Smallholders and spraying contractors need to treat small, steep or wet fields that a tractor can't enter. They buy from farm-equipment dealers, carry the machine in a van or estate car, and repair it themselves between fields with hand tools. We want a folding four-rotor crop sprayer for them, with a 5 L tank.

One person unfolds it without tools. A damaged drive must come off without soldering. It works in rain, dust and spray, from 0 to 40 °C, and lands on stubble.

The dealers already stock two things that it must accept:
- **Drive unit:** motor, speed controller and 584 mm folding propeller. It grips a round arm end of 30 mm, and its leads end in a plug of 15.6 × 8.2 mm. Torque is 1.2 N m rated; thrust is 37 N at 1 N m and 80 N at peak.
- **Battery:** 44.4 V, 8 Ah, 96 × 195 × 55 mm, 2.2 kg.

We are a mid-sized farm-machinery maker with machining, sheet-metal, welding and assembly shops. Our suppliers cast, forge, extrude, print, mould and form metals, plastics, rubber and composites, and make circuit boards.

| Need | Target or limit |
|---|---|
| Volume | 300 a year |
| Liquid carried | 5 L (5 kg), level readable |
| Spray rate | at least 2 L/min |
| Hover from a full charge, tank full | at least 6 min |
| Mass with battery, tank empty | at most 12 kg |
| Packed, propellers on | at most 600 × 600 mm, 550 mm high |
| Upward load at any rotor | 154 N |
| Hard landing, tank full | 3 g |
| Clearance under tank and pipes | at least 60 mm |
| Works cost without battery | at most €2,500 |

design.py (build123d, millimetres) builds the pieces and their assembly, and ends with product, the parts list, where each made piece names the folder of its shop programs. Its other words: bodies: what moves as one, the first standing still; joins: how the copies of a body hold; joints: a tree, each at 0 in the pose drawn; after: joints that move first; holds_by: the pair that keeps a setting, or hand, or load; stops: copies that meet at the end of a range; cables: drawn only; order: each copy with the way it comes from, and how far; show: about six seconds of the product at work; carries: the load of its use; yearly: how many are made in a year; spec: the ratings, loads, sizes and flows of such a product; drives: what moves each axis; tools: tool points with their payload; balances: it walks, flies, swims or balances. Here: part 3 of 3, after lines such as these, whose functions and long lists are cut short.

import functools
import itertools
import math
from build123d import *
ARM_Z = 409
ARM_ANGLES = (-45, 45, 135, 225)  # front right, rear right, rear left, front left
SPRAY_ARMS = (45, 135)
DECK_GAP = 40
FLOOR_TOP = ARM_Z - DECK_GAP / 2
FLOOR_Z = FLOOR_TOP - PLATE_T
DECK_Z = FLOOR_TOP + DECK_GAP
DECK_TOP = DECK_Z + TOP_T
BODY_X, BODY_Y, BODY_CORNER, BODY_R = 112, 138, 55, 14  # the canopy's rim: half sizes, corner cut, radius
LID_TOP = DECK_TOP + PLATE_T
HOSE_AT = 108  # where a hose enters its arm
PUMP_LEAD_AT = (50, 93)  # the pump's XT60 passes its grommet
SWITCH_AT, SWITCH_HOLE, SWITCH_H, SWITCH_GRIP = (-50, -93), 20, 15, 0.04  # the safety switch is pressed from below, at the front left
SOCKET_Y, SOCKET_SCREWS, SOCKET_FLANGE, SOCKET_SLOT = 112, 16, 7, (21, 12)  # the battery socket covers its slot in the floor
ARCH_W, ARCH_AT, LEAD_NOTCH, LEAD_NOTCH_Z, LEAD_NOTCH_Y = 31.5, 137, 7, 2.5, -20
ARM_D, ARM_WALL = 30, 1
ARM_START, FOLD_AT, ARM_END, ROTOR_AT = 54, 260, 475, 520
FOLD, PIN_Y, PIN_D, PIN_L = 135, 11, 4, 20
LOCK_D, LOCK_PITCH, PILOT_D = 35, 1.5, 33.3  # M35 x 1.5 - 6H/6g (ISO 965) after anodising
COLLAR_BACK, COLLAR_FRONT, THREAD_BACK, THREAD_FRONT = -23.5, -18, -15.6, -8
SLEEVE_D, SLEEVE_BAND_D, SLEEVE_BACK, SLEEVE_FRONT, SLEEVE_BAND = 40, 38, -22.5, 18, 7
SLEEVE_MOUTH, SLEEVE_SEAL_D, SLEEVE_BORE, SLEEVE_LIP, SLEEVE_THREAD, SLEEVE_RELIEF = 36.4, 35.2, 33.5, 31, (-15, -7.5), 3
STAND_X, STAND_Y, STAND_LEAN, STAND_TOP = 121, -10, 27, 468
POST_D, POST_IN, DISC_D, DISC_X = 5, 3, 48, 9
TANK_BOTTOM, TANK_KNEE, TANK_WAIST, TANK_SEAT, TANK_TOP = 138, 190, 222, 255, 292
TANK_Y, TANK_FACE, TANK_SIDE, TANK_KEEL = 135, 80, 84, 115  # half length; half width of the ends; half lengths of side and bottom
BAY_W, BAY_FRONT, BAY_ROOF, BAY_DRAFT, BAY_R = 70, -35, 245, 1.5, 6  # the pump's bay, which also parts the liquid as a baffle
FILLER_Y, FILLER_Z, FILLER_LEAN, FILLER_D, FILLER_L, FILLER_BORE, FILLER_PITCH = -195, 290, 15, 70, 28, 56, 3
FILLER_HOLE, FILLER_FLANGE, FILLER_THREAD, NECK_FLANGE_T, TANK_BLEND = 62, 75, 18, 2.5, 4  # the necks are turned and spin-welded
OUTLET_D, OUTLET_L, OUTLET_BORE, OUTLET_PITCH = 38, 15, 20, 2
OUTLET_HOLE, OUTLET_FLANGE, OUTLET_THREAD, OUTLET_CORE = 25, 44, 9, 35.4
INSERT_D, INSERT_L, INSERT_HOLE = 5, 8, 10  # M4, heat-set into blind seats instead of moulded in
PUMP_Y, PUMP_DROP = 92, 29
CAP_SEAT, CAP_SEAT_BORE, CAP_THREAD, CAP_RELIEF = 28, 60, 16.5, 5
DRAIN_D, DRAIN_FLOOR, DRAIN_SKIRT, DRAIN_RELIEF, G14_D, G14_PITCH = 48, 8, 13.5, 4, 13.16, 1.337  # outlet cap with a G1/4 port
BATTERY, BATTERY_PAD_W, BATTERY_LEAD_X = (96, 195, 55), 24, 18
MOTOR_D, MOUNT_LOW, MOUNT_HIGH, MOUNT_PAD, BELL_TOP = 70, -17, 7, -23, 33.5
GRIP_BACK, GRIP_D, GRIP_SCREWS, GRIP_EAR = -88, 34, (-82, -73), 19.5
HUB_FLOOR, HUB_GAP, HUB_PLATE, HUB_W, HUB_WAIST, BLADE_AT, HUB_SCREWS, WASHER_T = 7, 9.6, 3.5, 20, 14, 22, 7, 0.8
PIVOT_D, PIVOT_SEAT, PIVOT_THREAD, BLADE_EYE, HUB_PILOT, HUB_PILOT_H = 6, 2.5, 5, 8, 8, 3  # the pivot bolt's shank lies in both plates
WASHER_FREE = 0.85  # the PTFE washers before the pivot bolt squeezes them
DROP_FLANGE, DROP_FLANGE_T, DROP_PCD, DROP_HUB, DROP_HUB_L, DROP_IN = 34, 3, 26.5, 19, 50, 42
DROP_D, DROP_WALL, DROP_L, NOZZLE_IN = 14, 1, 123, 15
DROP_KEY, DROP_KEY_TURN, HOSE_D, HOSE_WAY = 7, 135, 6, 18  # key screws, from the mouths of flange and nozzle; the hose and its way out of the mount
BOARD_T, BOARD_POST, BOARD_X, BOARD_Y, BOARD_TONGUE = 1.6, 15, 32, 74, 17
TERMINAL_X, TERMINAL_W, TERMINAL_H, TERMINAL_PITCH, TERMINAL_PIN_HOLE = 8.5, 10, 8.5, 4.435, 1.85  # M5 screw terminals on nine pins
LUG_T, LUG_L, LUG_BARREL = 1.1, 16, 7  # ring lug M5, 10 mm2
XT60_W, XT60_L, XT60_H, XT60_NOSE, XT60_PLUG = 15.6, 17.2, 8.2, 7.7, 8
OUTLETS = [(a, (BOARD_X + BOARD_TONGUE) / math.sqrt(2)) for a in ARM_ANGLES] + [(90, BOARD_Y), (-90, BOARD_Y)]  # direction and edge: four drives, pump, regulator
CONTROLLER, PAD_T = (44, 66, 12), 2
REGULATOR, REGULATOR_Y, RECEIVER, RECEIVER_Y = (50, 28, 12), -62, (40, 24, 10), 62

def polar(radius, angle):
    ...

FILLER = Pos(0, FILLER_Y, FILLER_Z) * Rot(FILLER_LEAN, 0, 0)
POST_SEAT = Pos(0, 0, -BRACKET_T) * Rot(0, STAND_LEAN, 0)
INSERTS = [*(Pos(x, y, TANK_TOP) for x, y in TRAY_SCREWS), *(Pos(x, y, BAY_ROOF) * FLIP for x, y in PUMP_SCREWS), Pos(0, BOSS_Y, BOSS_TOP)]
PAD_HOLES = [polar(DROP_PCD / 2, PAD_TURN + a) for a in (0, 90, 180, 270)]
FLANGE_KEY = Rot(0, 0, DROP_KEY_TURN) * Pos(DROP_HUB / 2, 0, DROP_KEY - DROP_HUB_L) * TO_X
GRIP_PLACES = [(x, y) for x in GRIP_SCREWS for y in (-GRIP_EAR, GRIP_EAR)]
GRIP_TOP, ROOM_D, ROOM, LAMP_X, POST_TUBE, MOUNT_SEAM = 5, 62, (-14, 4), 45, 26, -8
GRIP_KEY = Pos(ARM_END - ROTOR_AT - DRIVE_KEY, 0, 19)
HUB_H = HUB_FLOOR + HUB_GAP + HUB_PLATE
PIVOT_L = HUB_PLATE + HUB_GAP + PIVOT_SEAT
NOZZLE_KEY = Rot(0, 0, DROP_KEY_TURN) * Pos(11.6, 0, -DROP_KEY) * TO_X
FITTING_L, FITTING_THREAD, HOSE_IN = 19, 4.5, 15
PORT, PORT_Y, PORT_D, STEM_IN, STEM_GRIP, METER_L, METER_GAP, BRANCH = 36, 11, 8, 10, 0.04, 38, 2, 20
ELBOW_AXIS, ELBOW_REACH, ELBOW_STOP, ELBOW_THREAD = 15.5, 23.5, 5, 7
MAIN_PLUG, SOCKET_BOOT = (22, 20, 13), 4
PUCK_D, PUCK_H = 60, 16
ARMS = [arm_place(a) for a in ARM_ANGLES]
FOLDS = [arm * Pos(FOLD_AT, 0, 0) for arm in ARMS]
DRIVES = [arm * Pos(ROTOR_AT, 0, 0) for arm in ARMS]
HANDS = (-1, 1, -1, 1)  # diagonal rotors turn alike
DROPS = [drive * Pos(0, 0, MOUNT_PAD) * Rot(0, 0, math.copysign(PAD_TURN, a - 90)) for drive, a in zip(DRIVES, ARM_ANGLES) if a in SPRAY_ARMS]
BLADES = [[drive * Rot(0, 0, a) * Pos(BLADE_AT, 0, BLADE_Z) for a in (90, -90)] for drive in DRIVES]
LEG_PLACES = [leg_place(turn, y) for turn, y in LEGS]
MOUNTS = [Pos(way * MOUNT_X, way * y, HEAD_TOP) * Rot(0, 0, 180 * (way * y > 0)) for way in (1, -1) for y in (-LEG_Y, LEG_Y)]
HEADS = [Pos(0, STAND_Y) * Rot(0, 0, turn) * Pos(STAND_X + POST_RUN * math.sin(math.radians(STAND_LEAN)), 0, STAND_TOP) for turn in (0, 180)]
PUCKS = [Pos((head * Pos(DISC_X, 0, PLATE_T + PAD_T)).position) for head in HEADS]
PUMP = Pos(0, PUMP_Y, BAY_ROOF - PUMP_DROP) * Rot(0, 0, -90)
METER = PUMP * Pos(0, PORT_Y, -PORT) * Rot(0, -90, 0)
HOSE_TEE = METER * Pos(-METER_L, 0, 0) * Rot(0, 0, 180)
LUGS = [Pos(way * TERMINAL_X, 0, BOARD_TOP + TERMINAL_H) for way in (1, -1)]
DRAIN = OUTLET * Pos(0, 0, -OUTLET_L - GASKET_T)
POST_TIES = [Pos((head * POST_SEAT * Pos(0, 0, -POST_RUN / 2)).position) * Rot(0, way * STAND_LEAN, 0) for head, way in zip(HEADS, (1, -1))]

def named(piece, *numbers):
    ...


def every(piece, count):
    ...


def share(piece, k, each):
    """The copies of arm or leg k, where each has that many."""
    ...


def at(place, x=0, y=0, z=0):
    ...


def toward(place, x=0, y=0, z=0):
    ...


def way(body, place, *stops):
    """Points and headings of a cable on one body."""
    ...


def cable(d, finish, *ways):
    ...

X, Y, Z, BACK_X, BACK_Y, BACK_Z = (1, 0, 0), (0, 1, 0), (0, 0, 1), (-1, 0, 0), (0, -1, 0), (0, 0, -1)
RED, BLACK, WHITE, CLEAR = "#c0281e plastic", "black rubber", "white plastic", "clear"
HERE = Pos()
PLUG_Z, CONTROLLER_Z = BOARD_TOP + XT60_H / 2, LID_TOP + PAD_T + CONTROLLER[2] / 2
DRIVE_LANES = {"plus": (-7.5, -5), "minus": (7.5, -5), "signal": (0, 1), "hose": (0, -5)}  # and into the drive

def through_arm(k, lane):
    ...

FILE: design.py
def arm_loom(k):
    arm, drive, angle = ARMS[k - 1], DRIVES[k - 1], ARM_ANGLES[k - 1]
    u, v = (math.copysign(1, c) for c in polar(1, angle))
    loom = [cable(4, colour, way("frame", arm, ((OUTLETS[0][1] + XT60_PLUG, side * 3.6, PLUG_Z - ARM_Z), X), ((HOSE_AT - 25, side * 8, side * 3), X), ((HOSE_AT + 55, side * 7, side * 5), X)),
                  through_arm(k, lane), way(f"arm {k}", drive, ((-22, *DRIVE_LANES[lane]), X)))
            for lane, colour, side in (("plus", RED, 1), ("minus", BLACK, -1))]
    loom.append(cable(2.5, WHITE, way("frame", HERE, ((u * (CONTROLLER[0] / 2 - 2.5), v * 9, CONTROLLER_Z), (u, 0, 0)), ((u * 35, v * 9, DECK_Z + 2), BACK_Z), ((u * 33, v * 22, ARM_Z + 9), (0, v, -0.2))),
                      way("frame", arm, ((ARM_START + 4, 0, 7), (1, 0, -0.2)), ((HOSE_AT, 7, -6), X), ((HOSE_AT + 55, 4, -3), X)), through_arm(k, "signal"),
                      way(f"arm {k}", drive, ((3 - ROOM_D / 2, *DRIVE_LANES["signal"]), X))))
    if angle in SPRAY_ARMS:
        x, y, z = at(HOSE_TEE, 12)
        loom.append(cable(HOSE_D, CLEAR, way("frame", HERE, ((x + u * 8, y, z), (u, 0, 0)), ((x + u * BRANCH, y, z), (u, 0, 0)), ((u * 84, y - 8, z - 15), (u, -0.15, 0)),
                                             ((u * 124, 76, 148), (u * 0.5, -0.1, 1)), ((u * 139, 74, 235), Z), ((u * 120, 76, 320), (-u * 0.65, 0, 1))),
                          way("frame", arm, ((HOSE_AT, 0, FLOOR_Z - ARM_Z - 4), Z), ((HOSE_AT, 0, -ARM_D / 2), Z), ((HOSE_AT + 23, 0, 8), X), ((HOSE_AT + 55, -4, 2), X)), through_arm(k, "hose"),
                          way(f"arm {k}", drive, ((-22, *DRIVE_LANES["hose"]), X), ((0, 0, -27), BACK_Z), ((0, 0, MOUNT_PAD + DROP_IN - DROP_HUB_L - DROP_L + FITTING_L - HOSE_IN), BACK_Z))))
    return loom


def antenna_lead(side, u):
    x, _, z = at(PUCKS[side], z=7)
    return cable(3, BLACK, way("frame", HERE, ((x, STAND_Y - PUCK_D / 2 - 3, z), BACK_Y), ((x - u * 3, STAND_Y - PUCK_D / 2 - 15, z - 13), BACK_Z)),
                 way("frame", POST_TIES[side], ((0, -POST_D / 2 - 1.5, 4), BACK_Z), ((0, -POST_D / 2 - 1.5, -2), BACK_Z)),
                 way("frame", HERE, ((u * 128, LEAD_NOTCH_Y + 1, 402), (-u * 0.55, -0.1, -0.83)), ((u * BODY_X, LEAD_NOTCH_Y, FLOOR_TOP + 3.5), (-u, 0, 0)), ((u * 95, LEAD_NOTCH_Y, FLOOR_TOP + 3.5), (-u, 0, 0)),
                     ((u * 46, 0, DECK_Z - 2), Z), ((u * 32, 0, CONTROLLER_Z), (-u, 0, 0)), ((u * (CONTROLLER[0] / 2 - 2.5), 0, CONTROLLER_Z), (-u, 0, 0))))


def battery_leads(lug, colour):
    """From the pack to its plug, and from the socket to a lug on the board."""
    x, y, high = at(lug, y=LUG_L, z=LUG_BARREL / 2)
    u, z, rear = math.copysign(1, x), FLOOR_Z - MAIN_PLUG[2] / 2, SOCKET_Y + 1.5 * MAIN_PLUG[1]
    return [cable(6, colour, way("frame", HERE, ((u * BATTERY_LEAD_X, BATTERY[1] / 2, z - 54), Y), ((u * 12, rear, z - 54), Y), ((u * 8, rear + 27, z - 27), Z), ((u * 6, rear, z), BACK_Y))),
            cable(6, colour, way("frame", HERE, ((u * 5, SOCKET_Y, FLOOR_Z + SOCKET_BOOT), Z), ((x, SOCKET_Y - 28, high + 2), BACK_Y), ((x, y, high), BACK_Y)))]


def body_loom():
    x, y = PUMP_LEAD_AT
    z, out, rear = BAY_ROOF - PUMP_DROP, BATTERY[0] / 2 + 8, TANK_Y + 8

    def from_pump(side, low):
        """Out of the bay, up the tank's rear, clear of the battery's way out, and through the floor."""
        return (((17, PUMP_Y - 50 - low, z - 17), (0.7, 0.3, -0.7)), ((30, PUMP_Y - 15, z - 28 - low), Y), ((30, TANK_Y - 8, z - 28 - low), Y), ((out + side, rear, z + 10), Z),
                ((out + side, rear, TANK_TOP), Z), ((x + side, y, FLOOR_Z - 6), Z), ((x + side, y, FLOOR_TOP + 5), Z))

    to_controller = lambda u, lane: (((u * 33, lane, CONTROLLER_Z), (-u, 0, 0)), ((u * (CONTROLLER[0] / 2 - 2.5), lane, CONTROLLER_Z), (-u, 0, 0)))
    return [
        cable(4, BLACK, way("frame", HERE, *from_pump(-1.25, 0), ((33, y + 2, PLUG_Z - 1), (-1, 0.1, 0)), ((14, y + 3, PLUG_Z - 1), BACK_X), ((0, BOARD_Y + XT60_PLUG, PLUG_Z), BACK_Y))),  # pump: two cores
        cable(2.5, WHITE, way("frame", HERE, *from_pump(2, 6), ((36, y, DECK_Z - 12), BACK_X), ((14, y + 2, DECK_TOP - 2), (-0.3, 0, 1)), ((24, y + 2, LID_TOP + 5), (1, -0.2, 0)), ((42, 70, LID_TOP + 5), BACK_Y),
                              ((44, 29, CONTROLLER_Z), BACK_Y), *to_controller(1, 18))),  # pump: throttle, and the flow meter's pulses
        cable(2.5, WHITE, way("frame", METER, ((2 - METER_L / 2, 0, -11), BACK_Z)), way("frame", PUMP, ((38, 0, -24), Z))),  # flow meter to the pump's junction
        cable(4, RED, way("frame", HERE, ((0, -BOARD_Y - XT60_PLUG, PLUG_Z), BACK_Y), ((0, -99, DECK_Z - 3), Z), ((0, -84, LID_TOP + 8), Y), ((0, REGULATOR_Y - REGULATOR[1] / 2, LID_TOP + 8), Y))),  # regulator: two cores
        cable(2.5, RED, way("frame", HERE, ((REGULATOR[0] / 2, REGULATOR_Y, LID_TOP + 7), X), ((44, -40, CONTROLLER_Z), Y), ((44, -29, CONTROLLER_Z), Y), *to_controller(1, -18))),
        cable(2.5, BLACK, way("frame", HERE, ((*SWITCH_AT, FLOOR_Z + SWITCH_H), Z), ((-36, -93, DECK_Z - 12), X), ((-14, -95, DECK_TOP - 2), (0.3, 0, 1)), ((-24, -95, LID_TOP + 5), (-1, 0.2, 0)),
                              ((-42, -70, LID_TOP + 5), Y), ((-44, -29, CONTROLLER_Z), Y), *to_controller(-1, -18))),  # safety switch
        cable(2.5, BLACK, way("frame", HERE, ((-RECEIVER[0] / 2, RECEIVER_Y, LID_TOP + 6), BACK_X), ((-44, 40, CONTROLLER_Z), BACK_Y), ((-44, 29, CONTROLLER_Z), BACK_Y), *to_controller(-1, 18))),
        *battery_leads(LUGS[0], RED), *battery_leads(LUGS[1], BLACK), antenna_lead(0, 1), antenna_lead(1, -1)]


# ---------------------------------------------------------------- order of assembly

FOUR = (1, 2, 3, 4)


def put(copies, source=None, travel=30):
    step = {"put": [copies] if isinstance(copies, str) else copies}
    return {**step, "from": list(source), "travel": travel} if source else step


def blades_of(k):
    return share("Blade CW" if HANDS[k - 1] < 0 else "Blade CCW", (k + 1) // 2, 2)


def drive_of(k):
    return [*(f"{piece}-{k}" for piece in ("Drive mount", "Speed controller", "Drive lens", "Motor stator", "Motor winding")), *share("Motor bearing", k, 2)]


def drop_of(k):
    """What hangs under drive k: a nozzle on its tube, or a bung."""
    if ARM_ANGLES[k - 1] not in SPRAY_ARMS:
        return [f"Drive bung-{(k + 1) // 2}"]
    pieces = ("Drop flange", "Hose bush", "Drop tube", "Drop key screw", "Nozzle body", "Nozzle cap", "Nozzle tip", "Nozzle fitting", "Nozzle screw")
    return [*(f"{piece}-{k - 1}" for piece in pieces), *share("Drop screw", k - 1, 4)]


def build_arm(k):
    out, inward, screws = toward(ARMS[k - 1], 1), toward(ARMS[k - 1], -1), share("Tube screw", k, 4)
    upper, lower = share("Fold bush", k, 2)
    stopper = f"Arm grommet-{k - 1}" if ARM_ANGLES[k - 1] in SPRAY_ARMS else f"Arm blank-{(k + 1) // 2}"
    return [{"group": f"outer arm {k}", "steps": [put(f"Tip plug-{k}"), put(upper, Z), put(lower, BACK_Z), put(f"Outer tube-{k}", out), put(screws[2], Z, 10), put(screws[3], BACK_Z, 10)]},
            {"group": f"arm {k}", "steps": [put(f"Root plug-{k}"), put(f"Sleeve seal-{k}", out), put(f"Inner tube-{k}", inward), put(screws[0], Z, 10), put(screws[1], BACK_Z, 10),
                                           put(f"@outer arm {k}", out, 15), put(f"Fold pin-{k}", Z), put(f"Lock sleeve-{k}", out, 240), put(stopper, BACK_Z, 10)]}]


def build_leg(k):
    """Its holes locate and clock tee and tank clamp; the tee's bolt stays slack until the skid is pinched."""
    place = LEG_PLACES[k - 1]
    return {"group": f"leg {k}", "steps": [put(f"Leg-{k}"), put(f"Tee-{k}", toward(place, z=-1)), put(f"Tee bolt-{k}", toward(place, 1)), put(f"Tee nut-{k}", toward(place, -1), 10),
                                           *([put("Arm strap-1", toward(place, z=1), 240)] if k == 1 else []),  # rolled up
                                           put(f"Tank clamp-{k}", toward(place, z=1), 130), put(f"Clamp key screw-{k}", toward(place, -1), 20), put(share("Clamp pinch screw", k, 2), toward(place, y=-1), 15)]}


def fit_gear(side):
    """One fit at a time; the skid turns both legs into line before they are pinched."""
    legs, place = (2 * side - 1, 2 * side), LEG_PLACES[2 * side - 1]
    down, front = toward(place, z=-1), toward(place, y=-1)
    steps = [step for k in legs for step in (put(f"Leg socket-{k}", BACK_Z, 20), put(share("Socket screw", k, 2), toward(MOUNTS[k - 1], y=-1), 27), put(f"@leg {k}", down))]
    return [*steps, put(f"Skid-{side}", front, 260), *(step for k in legs for step in (put(share("Socket pinch screw", k, 2), front, 15), put(f"Tee pinch screw-{k}", toward(place, 1)))),
            put(f"Skid cap-{legs[0]}", BACK_Y), put(f"Skid cap-{legs[1]}", Y)]


def build_tank():
    up = toward(FILLER, z=1)
    return [{"group": "filler cap", "steps": [put("Filler cap-1"), put("Vent valve-1", up, 10)]},
            {"group": "outlet", "steps": [put("Outlet cap-1"), put("Outlet gasket-1", Z), put("Outlet elbow-1", BACK_Z, 15)]},
            {"group": "pump", "steps": [put(["Pump case-1", *every("Pump bearing", 2), "Pump rotor-1"]), *(put(piece, BACK_Z, 15) for piece in ("Meter hose-1", "Flow meter-1", "Hose tee-1"))]},
            *({"group": f"tank bolt {k}", "steps": [put(f"Tank bolt-{k}"), put(f"Tank washer-{k}", Z, 42), put(f"Tank sleeve-{k}", Z, 42)]} for k in FOUR),
            {"group": "tank", "steps": [put("Tank-1"), put("Filler neck-1", up, 10), put("Outlet neck-1", BACK_Z, 10),
                                        put(named("Insert", 1, 2, 3, 4, 9), Z, 10), put(named("Insert", 5, 6, 7, 8), BACK_Z, 10), put("Battery tray-1", Z), put(every("Tray screw", 4), Z, 12), put(every("Battery pad", 2), Z, 10),
                                        put("@outlet", BACK_Z), put("@pump", BACK_Z, 115), put(every("Pump screw", 4), BACK_Z, 12), {"put": ["Inlet hose-1"], "in_place": "threaded"},
                                        put("Strainer-1", up, 40), put("Filler gasket-1", up, 10), put("@filler cap", up, 35)]}]


def fit_drive(k):
    """Its plug is fed through the arm first; the nozzle is pushed on its hose and then on to the tube."""
    steps = [put([*drive_of(k), f"Motor bell-{k}"], toward(ARMS[k - 1], 1), 50), put(f"Drive key screw-{k}", Z, 10), put(share("Drive screw", k, 4), Z, 15)]
    if ARM_ANGLES[k - 1] not in SPRAY_ARMS:
        return [*steps, put(drop_of(k), BACK_Z, 12)]
    (flange, bush, drop_tube, key, *nozzle, fitting, holder), screws = drop_of(k)[:-4], drop_of(k)[-4:]
    side = toward(DROPS[k - 2] * FLANGE_KEY, z=1)
    return [*steps, {"group": f"drop {k}", "steps": [put(flange), put(bush, Z, 10), put(drop_tube, BACK_Z, 45), put(key, side, 10)]}, put(f"@drop {k}", BACK_Z, 10), put(screws, BACK_Z, 12),
            {"group": f"nozzle {k}", "steps": [put(nozzle), put(fitting, Z, 22)]}, put(f"@nozzle {k}", BACK_Z, 22), put(holder, side, 10)]


def fit_propeller(k):
    blades, steps = [], [put(f"Propeller hub-{k}")]
    for j, (place, name) in enumerate(zip(BLADES[k - 1], blades_of(k)), 2 * k - 1):
        blades += [{"group": f"bushed blade {j}", "steps": [put(name), put(f"Blade bush-{j}", Z, 10)]}]
        steps += [put(share("Blade washer", j, 2), toward(place, 1), 20), put(f"@bushed blade {j}", toward(place, 1), 25), put(f"Blade screw-{j}", Z, 25)]
    return [*blades, {"group": f"propeller {k}", "steps": steps}, put(f"@propeller {k}", Z, 15), put(share("Hub screw", k, 2), Z)]


def fit_stand(side):
    up = toward(HEADS[side - 1] * POST_SEAT, z=1)
    return [put(f"Stand post-{side}", up, 15), put(f"Stand bracket-{side + 2}", up, 15), put(f"Antenna disc-{side}", Z, 10), put(share("Disc screw", side, 2), Z, 12),
            put(f"Antenna pad-{side}", Z, 10), put(f"Antenna-{side}", Z, 10), {"put": [f"Post tie-{side}"], "in_place": "tied"}]


def plug_in(n, angle):
    """Straight down through the hatch, then on to its socket."""
    return {"put": [f"Lead plug-{n}"], "path": [at(Rot(0, 0, angle), XT60_NOSE + 0.8), [0, 0, 40]]}


def assembly_order():
    return [
        *(group for k in FOUR for group in build_arm(k)), *map(build_leg, FOUR), *build_tank(),
        {"group": "board", "steps": [put("Power board-1"), put([*every("Board socket", 6), *every("Battery terminal", 2)], Z, 10)]},
        {"group": "top", "steps": [put("Top plate-1"), put(named("Arm clamp", *range(9, 17)), BACK_Z, 10), put(named("Clamp screw", *range(5, 13)), Z, 10)]},
        put("Bottom plate-1"), put([*every("Grommet", 2), "Main grommet-1"], BACK_Z, 10),
        put(every("Leg mount", 4), BACK_Z, 10), put(every("Canopy block", 4), Z, 10), put(every("Mount screw", 8), BACK_Z, 15), put(every("Mount bolt", 8), BACK_Z, 15), put(every("Mount nut", 8), Z, 10),
        put(named("Stand bracket", 1, 2), BACK_Z, 15), put(every("Stand screw", 4), Z, 12), put("Safety switch-1", BACK_Z, 20), put("Battery socket-1", BACK_Z, 10), put(every("Battery socket screw", 2), Z, 10),
        put(every("Spacer", 10), Z, 10), put(every("Spacer screw", 10), BACK_Z, 12), put(every("Board post", 4), Z, 10), put(every("Board screw", 4), BACK_Z, 10),
        put(every("Arm clamp", 8), Z), put([*every("Arm key screw", 4), *every("Clamp screw", 4)], BACK_Z, 12), *(put(f"@arm {k}", Z, 40) for k in FOUR), put("@top", Z),
        put(every("Clamp bolt", 16), BACK_Z, 55), put(every("Clamp nut", 16), Z, 10), put(named("Spacer screw", *range(11, 17)), Z, 12),
        put("@board", Z, 45), put(named("Board screw", 5, 6, 7, 8), Z, 10), *fit_gear(1), *fit_gear(2),
        put("@tank", BACK_Z, 120), *(put(f"@tank bolt {k}", BACK_Z, 45) for k in FOUR), *(step for k in FOUR for step in fit_drive(k)),
        *(plug_in(n, a) for n, (a, _) in enumerate(OUTLETS, 1)), {"put": ["Lead tie-1"], "in_place": "tied"}, put(every("Battery lug", 2), Z, 25), put(every("Lug screw", 2), Z, 12),
        {"group": "avionics", "steps": [put("Avionics deck-1"), put(["Damping pad-1", "Regulator-1", "Receiver-1"], Z, 10), put("Flight controller-1", Z, 10)]},
        put("@avionics", Z, 10), put(every("Deck screw", 4), Z, 12), put("Canopy-1", Z, 60),
        put(named("Canopy screw", 1, 2), X, 12), put(named("Canopy screw", 3, 4), BACK_X, 12), *fit_stand(1), *fit_stand(2),
        *(step for k in FOUR for step in fit_propeller(k)),
        put("Battery-1", Y, 240), {"put": every("Battery strap", 2), "in_place": "threaded"}, {"put": ["Long strap-1"], "in_place": "threaded"}, put("Battery plug-1", Y, 12)]


# ---------------------------------------------------------------- product

def made(name, material, finish, **more):
    return {name: {"folder": name.lower().replace(" ", "_"), "material": material, "finish": finish, **more}}


def bought(name, what, material, finish, grams, **more):
    return {name: {"bought": what, "material": material, "finish": finish, "grams": grams, **more}}


def standard(what, finish, *names):
    return {name: {"bought": what, "material": "stainless steel 304", "finish": finish} for name in names}


def thread(male, d, pitch, start, end):
    return {"male": male, "d": d, "pitch": pitch, "from": list(start), "to": list(end)}


def tapped(d, places, start, end):
    return [thread(False, d, {3: 0.5, 4: 0.7, 5: 0.8, 6: 1}[d], (x, y, start), (x, y, end)) for x, y in places]


def key_thread(place, deep):
    return thread(False, 3, 0.5, at(place), at(place, z=-deep))


STRONG, ALLOY = "aluminium 7075-T6", "aluminium 6061-T6"
ANODISED, GLOSS, NATURAL, BRIGHT, DARK = "black anodised", "#0c0c0e gloss plastic", "#f2f2ee plastic", "stainless steel", "blackened steel"
DRIVE = "propulsion unit for 30 mm tube: brushless outrunner motor 6215, 180 rpm/V, with 80 A speed controller, 44.4 V"
PROPELLER = "folding propeller 23 x 8.8 inch"
NOZZLE = "flat fan spray nozzle 110 degrees, size 04 (1.6 L/min at 300 kPa), with filter, anti-drip valve and M6 inlet"
TIE = "cable tie 2.5 x 100, nylon, 80 N"
FLANGED_SCREW, FLANGED_THREAD = "flanged button head socket screw M4 x 8, ISO 7380-2", [thread(True, 4, 0.7, (0, 0, 0), (0, 0, -8))]
PUMP_UNIT = "brushless diaphragm pump with motor and controller, 44.4 V 60 W, 3.5 L/min open, 8 bar"
SLEEVE_TRAVEL = ROTOR_AT + GRIP_BACK - FOLD_AT - SLEEVE_FRONT
SLEEVE_TURNS, SLEEVE_PARKED = 5, 100  # five turns free it, then it slides
ROTOR_SPEED, PUMP_SPEED = 6500 * 6, 3000 * 6
FOLD_RATING = 40000  # N mm: about twice the moment of a rotor's full thrust


def folded(k):
    return {f"blade {k}a": 90, f"blade {k}b": -90, f"sleeve {k}.slide": SLEEVE_PARKED}


def unscrewed(k, turns):
    return {f"sleeve {k}.turn": 360 * turns, f"sleeve {k}.slide": LOCK_PITCH * turns}


def all_arms(move):
    return {joint: value for k in FOUR for joint, value in move(k).items()}


product = {
    "name": "Folding four-rotor crop sprayer, 5 L",
    "yearly": 300,
    "pieces": {
        **made("Bottom plate", STRONG, ANODISED), **made("Top plate", STRONG, ANODISED), **made("Battery tray", STRONG, ANODISED), **made("Antenna disc", STRONG, ANODISED),
        **made("Inner tube", STRONG, ANODISED), **made("Outer tube", STRONG, ANODISED), **made("Leg", STRONG, ANODISED), **made("Skid", STRONG, ANODISED),
        **made("Stand post", STRONG, ANODISED), **made("Drop tube", STRONG, ANODISED), **made("Avionics deck", STRONG, ANODISED), **made("Tank sleeve", STRONG, ANODISED),
        **made("Arm clamp", ALLOY, ANODISED), **made("Canopy block", ALLOY, ANODISED), **made("Leg mount", ALLOY, ANODISED), **made("Leg socket", ALLOY, ANODISED),
        **made("Tank clamp", ALLOY, ANODISED), **made("Tee", ALLOY, ANODISED), **made("Stand bracket", ALLOY, ANODISED), **made("Drop flange", ALLOY, ANODISED), **made("Tip plug", ALLOY, ANODISED),
        **made("Root plug", ALLOY, ANODISED, threads=[thread(True, LOCK_D, LOCK_PITCH, (THREAD_BACK, 0, 0), (THREAD_FRONT, 0, 0))]),
        **made("Lock sleeve", STRONG, ANODISED, threads=[thread(False, LOCK_D, LOCK_PITCH, (SLEEVE_THREAD[0], 0, 0), (SLEEVE_THREAD[1], 0, 0))]),
        **made("Canopy", "ASA", GLOSS), **made("Skid cap", "rubber EPDM", "#38383c rubber"), **made("Power board", "FR4", "black plastic"),
        **made("Tank", "HDPE", NATURAL),
        **made("Filler neck", "HDPE", NATURAL, threads=[thread(True, FILLER_D, FILLER_PITCH, (0, 0, FILLER_L), (0, 0, FILLER_L - FILLER_THREAD))]),
        **made("Outlet neck", "HDPE", NATURAL, threads=[thread(True, OUTLET_D, OUTLET_PITCH, (0, 0, OUTLET_L), (0, 0, OUTLET_L - OUTLET_THREAD))]),
        **made("Filler cap", "PP", NATURAL, threads=[thread(False, FILLER_D, FILLER_PITCH, (0, 0, CAP_SEAT - CAP_THREAD), (0, 0, CAP_SEAT - CAP_RELIEF))]),
        **made("Outlet cap", "PP", NATURAL, threads=[thread(False, OUTLET_D, OUTLET_PITCH, (0, 0, DRAIN_RELIEF), (0, 0, DRAIN_SKIRT))]),
        **made("Filler gasket", "rubber EPDM", BLACK), **made("Outlet gasket", "rubber EPDM", BLACK),

        **standard("ISO4762 M3x50", DARK, "Clamp bolt"), **standard("ISO4762 M3x12", DARK, "Mount screw"), **standard("ISO4762 M3x10", DARK, "Mount bolt", "Arm key screw"),
        **standard("ISO4762 M3x10", BRIGHT, "Drive screw"), **standard("ISO4762 M3x8", BRIGHT, "Drop screw"), **standard("ISO4762 M3x25", BRIGHT, "Socket screw", "Hub screw"),
        **standard("ISO4762 M2.5x10", BRIGHT, "Socket pinch screw", "Clamp pinch screw"), **standard("ISO4762 M2.5x20", BRIGHT, "Tee pinch screw"), **standard("ISO4762 M2.5x25", BRIGHT, "Tee bolt"),
        **standard("ISO4762 M3x6", DARK, "Clamp screw"), **standard("ISO4762 M4x40", DARK, "Tank bolt"),
        **standard("ISO7380 M3x8", DARK, "Spacer screw", "Stand screw", "Disc screw", "Board screw", "Battery socket screw"), **standard("ISO7380 M3x8", BRIGHT, "Canopy screw"),
        **standard("ISO7380 M3x10", DARK, "Deck screw"), **standard("ISO4032 M3", BRIGHT, "Mount nut"), **standard("ISO4026 M3x16", DARK, "Clamp key screw"),
        **standard("ISO7380 M3x4", DARK, "Drop key screw"), **standard("ISO7380 M3x6", DARK, "Drive key screw", "Nozzle screw"), **standard("ISO7380 M5x8", BRIGHT, "Lug screw"),
        **standard("ISO10642 M3x6", DARK, "Tube screw"), **standard("ISO10511 M3", BRIGHT, "Clamp nut"), **standard("ISO4032 M2.5", BRIGHT, "Tee nut"),
        **bought("Fold pin", "hardened dowel 4 m6 x 20, ISO 8734", "stainless steel 420", BRIGHT, 2),
        **bought("Tray screw", FLANGED_SCREW, "stainless steel 304", DARK, 1.4, threads=FLANGED_THREAD), **bought("Pump screw", FLANGED_SCREW, "stainless steel 304", DARK, 1.4, threads=FLANGED_THREAD),
        **bought("Insert", "headed heat-set insert M4 x 8, knurled, head 8 x 0.8", "brass", "brass", 0.7, threads=tapped(4, [(0, 0)], 0, -INSERT_L)),
        "Sleeve seal": {"bought": "ORING 32x1.5", "material": "rubber NBR"},
        **bought("Tank washer", "large washer ISO7093 M4, 12 x 1", "stainless steel 304", BRIGHT, 0.8),
        **bought("Fold bush", "wrapped composite bush 4 x 5.5 x 4", "bronze with PTFE lining", "bronze", 0.34),
        **bought("Spacer", "aluminium round spacer M3 x 40, threaded, outside 6", "aluminium", ANODISED, 2.4, threads=tapped(3, [(0, 0)], 0, DECK_GAP)),
        **bought("Board post", "nylon round spacer M3 x 15, threaded, outside 6", "PA6", "black plastic", 0.4, threads=tapped(3, [(0, 0)], 0, BOARD_POST)),
        **bought("Grommet", "rubber grommet, blind, for a 12 mm hole, 12 x 8, 2 mm panel", "rubber", BLACK, 1, flexible=True),
        **bought("Main grommet", "rubber grommet, blind, for a 25 mm hole, 25 x 19, 2 mm panel", "rubber", BLACK, 3.2, flexible=True),
        **bought("Arm grommet", "rubber grommet for a 10 mm hole, 10 x 6, 1 mm panel", "rubber", BLACK, 0.65, flexible=True),
        **bought("Arm blank", "rubber blanking grommet for a 10 mm hole, 1 mm panel", "rubber", BLACK, 0.8, flexible=True),
        **bought("Hose bush", "push-in rubber sleeve with collar for a 12 mm bore, 12 x 6 x 10", "rubber EPDM", BLACK, 1.2),
        **bought("Drive bung", "push-in rubber blanking plug for an 18 mm bore", "rubber EPDM", BLACK, 1.8),
        **bought("Post tie", TIE, "PA66", "black plastic", 0.3, flexible=True), **bought("Lead tie", TIE, "PA66", "black plastic", 0.3, flexible=True),

        **bought("Drive mount", DRIVE, "aluminium", ANODISED, 165, threads=tapped(3, GRIP_PLACES, -0.5, -GRIP_TOP) + tapped(3, PAD_HOLES, MOUNT_PAD, MOUNT_PAD + 7) + [key_thread(GRIP_KEY, 3.9)]),
        **bought("Speed controller", DRIVE, "FR4", "dark green plastic", 90), **bought("Drive lens", DRIVE, "PC", WHITE, 2),
        **bought("Motor stator", DRIVE, "electrical steel M270-35A", "steel", 150), **bought("Motor winding", DRIVE, "copper", "copper", 80), **bought("Motor bearing", DRIVE, "bearing steel 100Cr6", "steel", 7),
        **bought("Motor bell", DRIVE, "steel", ANODISED, 125, threads=tapped(3, [(0, -HUB_SCREWS), (0, HUB_SCREWS)], BELL_TOP, BELL_TOP - 5.8)),
        **bought("Propeller hub", "hub for a " + PROPELLER, "aluminium", ANODISED, 34, threads=tapped(PIVOT_THREAD, [(0, -BLADE_AT), (0, BLADE_AT)], HUB_H - PIVOT_L, 0)),
        **bought("Blade screw", "pivot bolt, class 12.9, zinc flake coated, ground shank 6, thread M5, for a " + PROPELLER, "alloy steel 42CrMo4", "zinc flake steel", 5,
                 threads=[thread(True, PIVOT_THREAD, 0.8, (0, 0, -PIVOT_L), (0, 0, 0.3 - HUB_H))]),
        **bought("Blade bush", "wrapped composite bush 6 x 8 x 8", "bronze with PTFE lining", "bronze", 1.3), **bought("Blade washer", f"friction washer 6.1 x 14 x {WASHER_FREE} for a " + PROPELLER, "PTFE", WHITE, 0.23),
        **bought("Blade CW", "clockwise blade for a " + PROPELLER, "carbon-filled nylon", "#48484c plastic", 37), **bought("Blade CCW", "anticlockwise blade for a " + PROPELLER, "carbon-filled nylon", "#48484c plastic", 37),

        **bought("Nozzle body", NOZZLE, "PA6-GF30", "black plastic", 34, threads=[key_thread(NOZZLE_KEY, 4.5), *tapped(6, [(0, 0)], -NOZZLE_IN, -NOZZLE_IN - FITTING_THREAD - 2)]),
        **bought("Nozzle fitting", "push-in fitting M6, 6 mm tube, round body 10 mm, with O-ring, 16 bar", "stainless steel 316", BRIGHT, 6, threads=[thread(True, 6, 1, (0, 0, 0), (0, 0, -FITTING_THREAD))]),
        **bought("Nozzle cap", NOZZLE, "acetal (POM)", "#e8403c plastic", 8), **bought("Nozzle tip", NOZZLE, "acetal (POM)", "yellow plastic", 2),
        **bought("Pump case", PUMP_UNIT, "PA6-GF30", "black plastic", 265), **bought("Pump rotor", PUMP_UNIT, "stainless steel 304", "steel", 70),
        **bought("Pump bearing", PUMP_UNIT, "bearing steel 100Cr6", "steel", 2.7),
        **bought("Flow meter", "turbine flow sensor 0.3 to 6 L/min, 5 V, two 8 mm push-in sockets", "acetal (POM)", WHITE, 28),
        **bought("Inlet hose", "polyurethane hose 8 x 5.5, cut to 232", "TPU", CLEAR, 7.4, flexible=True), **bought("Meter hose", "polyamide hose 8 x 5.5, cut to 20", "PA6", CLEAR, 0.6),
        **bought("Hose tee", "push-in tee, 8 mm stem, two 6 mm tubes", "PBT-GF30", "black plastic", 9),
        **bought("Outlet elbow", "push-in elbow G1/4, 8 mm tube, swivelling, 10 bar", "PBT-GF30", WHITE, 21, threads=[thread(True, G14_D, G14_PITCH, (0, 0, 0), (0, 0, -ELBOW_THREAD))]),
        **bought("Strainer", "filler strainer basket 55 mm, 50 mesh", "PP", NATURAL, 12), **bought("Vent valve", "duckbill vent valve for a 4 mm hole, 2 mm bore", "silicone", NATURAL, 0.2),

        **bought("Battery", "lithium polymer battery 12S 44.4 V 8 Ah 25C, with protection board, balance lead and thermistor", "lithium polymer", "#d8d8dc plastic", 2200),
        **bought("Battery pad", "self-adhesive non-slip silicone pad 90 x 24 x 2", "silicone", BLACK, 4),
        **bought("Battery strap", "hook-and-loop webbing strap 20 x 400", "fabric", "light grey fabric", 9), **bought("Long strap", "hook-and-loop webbing strap 20 x 600", "fabric", "light grey fabric", 13),
        **bought("Arm strap", "hook-and-loop webbing strap 20 x 1800, gripping itself all along", "fabric", "light grey fabric", 39),
        **bought("Battery terminal", "board screw terminal M5 on nine solder pins, 85 A continuous", "brass", "tin", 5.5, threads=tapped(5, [(0, 0)], TERMINAL_H, 0.8)),
        **bought("Battery lug", "ring terminal M5 for 10 mm2 wire, crimped and sleeved", "copper", "tin", 2.5),
        **bought("Battery socket", "panel socket AS150U, anti-spark, 70 A, 150 A peak", "PA6", "black plastic", 20, threads=tapped(3, [(-SOCKET_SCREWS, 0), (SOCKET_SCREWS, 0)], 0, -SOCKET_FLANGE)),
        **bought("Battery plug", "cable plug AS150U, anti-spark, 70 A, 150 A peak", "PA6", "black plastic", 18),
        **bought("Board socket", "board socket XT60PW, 30 A, 60 A peak", "PA6", "yellow plastic", 4), **bought("Lead plug", "cable plug XT60, 30 A, 60 A peak", "PA6", "yellow plastic", 4),
        **bought("Flight controller", "crop-spraying flight controller with inertial sensors, barometer and safety switch input, 5 V 3 W", "aluminium", "dark grey paint", 90),
        **bought("Safety switch", "sealed push button, momentary, snap-in for a 20 mm hole, with lead", "PA6", "black plastic", 7),
        **bought("Regulator", "power module 44.4 V to 5 V 3 A, fused, with voltage sensing", "aluminium", "dark grey paint", 40), **bought("Receiver", "2.4 GHz radio receiver, 5 V", "ABS", "black plastic", 15),
        **bought("Antenna", "satellite antenna with compass, 5 V", "ASA", WHITE, 45),
        **bought("Damping pad", "self-adhesive damping foam 40 x 62 x 2", "foam", "grey foam", 1), **bought("Antenna pad", "self-adhesive foam pad 44 x 2", "foam", "black foam", 0.5),
    },
    "bodies": {
        "frame": ["Bottom plate-1"],
        **{f"arm {k}": [f"Tip plug-{k}", *share("Fold bush", k, 2), f"Outer tube-{k}", *share("Tube screw", k, 4)[2:], *drive_of(k), *share("Drive screw", k, 4), f"Drive key screw-{k}", *drop_of(k)] for k in FOUR},
        **{f"sleeve {k}": [f"Lock sleeve-{k}"] for k in FOUR},
        **{f"rotor {k}": [f"Motor bell-{k}", f"Propeller hub-{k}", *share("Hub screw", k, 2), *share("Blade screw", k, 2), *share("Blade washer", k, 4)] for k in FOUR},
        **{f"blade {k}{side}": [name, bush] for k in FOUR for side, name, bush in zip("ab", blades_of(k), share("Blade bush", k, 2))},
        "pump rotor": ["Pump rotor-1"],
    },

    # Screws and plain nuts go in with medium thread lock, which is not listed
    "joins": [
        *([f"{a}-{k}", f"{b}-{k}", how] for k in FOUR for a, b, how in (
            ("Root plug", "Inner tube", "glue"), ("Tip plug", "Outer tube", "glue"), ("Fold pin", "Root plug", "press"), ("Drive mount", "Outer tube", "clamp"),
            ("Speed controller", "Drive mount", "glue"), ("Drive lens", "Drive mount", "glue"), ("Motor stator", "Drive mount", "glue"),
            ("Leg socket", "Leg", "clamp"), ("Tank clamp", "Leg", "clamp"), ("Tee", "Leg", "clamp"))),
        *([bush, f"Tip plug-{k}", "press"] for k in FOUR for bush in share("Fold bush", k, 2)),
        *([bush, name, "press"] for k in FOUR for bush, name in zip(share("Blade bush", k, 2), blades_of(k))),
        ["Drive bung-1", "Drive mount-1", "press"], ["Drive bung-2", "Drive mount-4", "press"],
        *([insert, "Tank-1", "press"] for insert in every("Insert", len(INSERTS))),  # pressed in hot
        *([f"{piece}-{k}", f"Skid-{(k + 1) // 2}", how] for k in FOUR for piece, how in (("Tee", "clamp"), ("Skid cap", "press"))),
        *([f"{a}-{k}", f"{b}-{k}", how] for k in (1, 2) for a, b, how in (
            ("Drop tube", "Drop flange", "glue"), ("Hose bush", "Drop flange", "press"), ("Post tie", "Stand post", "tie"))),
        *([f"Stand post-{k}", f"Stand bracket-{k + end}", "glue"] for k in (1, 2) for end in (0, 2)),
        *([neck, "Tank-1", "weld"] for neck in ("Filler neck-1", "Outlet neck-1")),  # spin welds
        *([socket, "Power board-1", "solder"] for socket in every("Board socket", 6) + every("Battery terminal", 2)),
        *([strap, held, "tie"] for strap in (*every("Battery strap", 2), "Long strap-1") for held in ("Battery-1", "Battery tray-1")),
        ["Arm strap-1", "Leg-1", "tie"], ["Safety switch-1", "Bottom plate-1", "press"],
        # These stick by double-sided tape and peel off for service
        *([f"{a}-{k}", f"{b}-{k}", "glue"] for k in (1, 2) for a, b in (("Antenna pad", "Antenna disc"), ("Antenna", "Antenna pad"))),
        *([pad, "Battery tray-1", "glue"] for pad in every("Battery pad", 2)),
        *([unit, "Avionics deck-1", "glue"] for unit in ("Damping pad-1", "Regulator-1", "Receiver-1")), ["Flight controller-1", "Damping pad-1", "glue"],
        # Plugs hold by their sprung contacts, and push-in fittings by a toothed collet; both part by hand
        *([f"Lead plug-{n}", f"Board socket-{n}", "press"] for n in range(1, 7)), ["Battery plug-1", "Battery socket-1", "press"],
        *([a, b, "press"] for a, b in itertools.pairwise(f"{piece}-1" for piece in ("Outlet elbow", "Inlet hose", "Pump case", "Meter hose", "Flow meter", "Hose tee"))),
    ],
    # An open arm is locked by its sleeve, whose thread and lip are greased; a folded one lies against its bevel, held by the arm strap.
    # The sleeve is a union nut: it screws on the root plug for its first five turns and only then slides freely
    "joints": [
        *({"name": f"fold {k}", "type": "hinge", "on": "frame", "moves": f"arm {k}", "at": at(FOLDS[k - 1], y=PIN_Y), "axis": Z, "range": [0, FOLD], "after": folded(k)} for k in FOUR),
        *({"name": f"sleeve {k}", "type": "turn-slide", "on": f"arm {k}", "moves": f"sleeve {k}", "at": at(FOLDS[k - 1]), "axis": toward(FOLDS[k - 1], 1), "range": [0, SLEEVE_TRAVEL]} for k in FOUR),
        *({"name": f"rotor {k}", "type": "hinge", "on": f"arm {k}", "moves": f"rotor {k}", "at": at(DRIVES[k - 1], z=BELL_TOP), "axis": Z} for k in FOUR),
        *({"name": f"blade {k}{side}", "type": "hinge", "on": f"rotor {k}", "moves": f"blade {k}{side}", "at": at(place), "axis": Z, "range": [-90, 90], "holds_by": [f"Blade washer-{4 * k - 2 + 2 * j}", blades_of(k)[j]]}
          for k in FOUR for j, (side, place) in enumerate(zip("ab", BLADES[k - 1]))),
        {"name": "pump", "type": "hinge", "on": "frame", "moves": "pump rotor", "at": at(PUMP), "axis": toward(PUMP, 1)},
    ],
    "stops": [
        *({"joint": f"fold {k}", "at": end, "between": [f"Tip plug-{k}", f"Root plug-{k}"]} for k in FOUR for end in (0, FOLD)),
        *({"joint": f"sleeve {k}.slide", "at": end, "between": [f"Lock sleeve-{k}", f"{stop}-{k}"]} for k in FOUR for end, stop in ((0, "Tip plug"), (SLEEVE_TRAVEL, "Drive mount"))),
    ],
    # Direct drive, 0.053 N m/A in the winding: 23 A rated, 38 A peak. Hovering takes 1 N m at 4500 rpm for 37 N; 2 N m give about 80 N
    "drives": [*({"joint": f"rotor {k}", "by": [f"Motor stator-{k}", f"Motor bell-{k}"], "rated": 1.2, "peak": 2, "speed": ROTOR_SPEED} for k in FOUR),
               {"joint": "pump", "by": ["Pump case-1", "Pump rotor-1"], "rated": 0.15, "peak": 0.25, "speed": PUMP_SPEED}],
    "tools": [{"on": "Tank-1", "at": [0, 0, TANK_WAIST], "payload_kg": 5}],
    # The tank holds 5 L to its top mark and 6 L to the brim; even brim-full, hovering takes 1.1 of the drives' rated 1.2 N m
    "carries": [{"on": ["Tank-1"], "newtons": 60}],
    "balances": True,
    # Main rail 44.4 V, 50 A hovering with a full tank and 140 A peak: battery with its protection board, anti-spark plug (the hard isolation), two 8 AWG leads with ring lugs, varnished power board.
    #   Each rotor: XT60 on the board, two 12 AWG leads inside the arm (35 A peak), the speed controller in its mount, which limits the current; no encoder, no brake.
    #   Pump (1.4 A, fuse 4 A) and regulator (0.4 A, fuse 2 A): an XT60 and a two-core lead each, drawn as one cable
    # 5 V rail, 3 A, from the regulator: flight controller, and through its sockets the receiver, both antennas and the flow meter.
    # Signals: a throttle lead from the flight controller to each speed controller, and one to the pump, which also brings back the flow meter's pulses.
    # There is no stop button: the transmitter disarms the drives through the receiver.
    #   From power-up the flight controller blocks all four throttle signals until the safety switch is pressed; it ignores the switch once armed, and disarms by itself if the radio fails on the ground.
    # Liquid: outlet elbow, 8 mm hose, pump, flow meter, tee, then a 6 mm hose through each rear arm and drop tube to its nozzle's push-in fitting; about 2.6 L/min in all at 2.2 bar.
    "cables": [*(lead for k in FOUR for lead in arm_loom(k)), *body_loom()],
    "order": assembly_order(),
    "show": [
        {"move": {**all_arms(lambda k: {f"rotor {k}": HANDS[k - 1] * 1440}), "pump": 1440}, "seconds": 2, "steady": True},
        {"move": all_arms(lambda k: unscrewed(k, SLEEVE_TURNS)), "seconds": 0.6},
        {"move": all_arms(folded), "seconds": 0.6},
        {"move": all_arms(lambda k: {f"fold {k}": FOLD}), "seconds": 1.1},
        {"move": all_arms(lambda k: {f"fold {k}": 0}), "seconds": 1.1},
        {"move": all_arms(lambda k: {**dict.fromkeys(folded(k), 0), **unscrewed(k, SLEEVE_TURNS)}), "seconds": 0.6},
        {"move": all_arms(lambda k: unscrewed(k, 0)), "seconds": 0.5},
    ],
    "spec": {"grams": 9800, "volts": 44.4, "watts": 2200,
             "loads": [{"in": "Tank-1", "bar": 0.03},  # vented: only the head of its liquid
                       {"on": "Drive mount-1", "newtons": round(FOLD_RATING / (ROTOR_AT - FOLD_AT)), "way": Z, "at": at(DRIVES[0])}],
             "flows": [{"of": "water", "bar": 0.03, "in": at(FILLER, z=FILLER_L / 2), "out": at(DRAIN, z=-DRAIN_FLOOR - 5), "bore": 5}]},
}
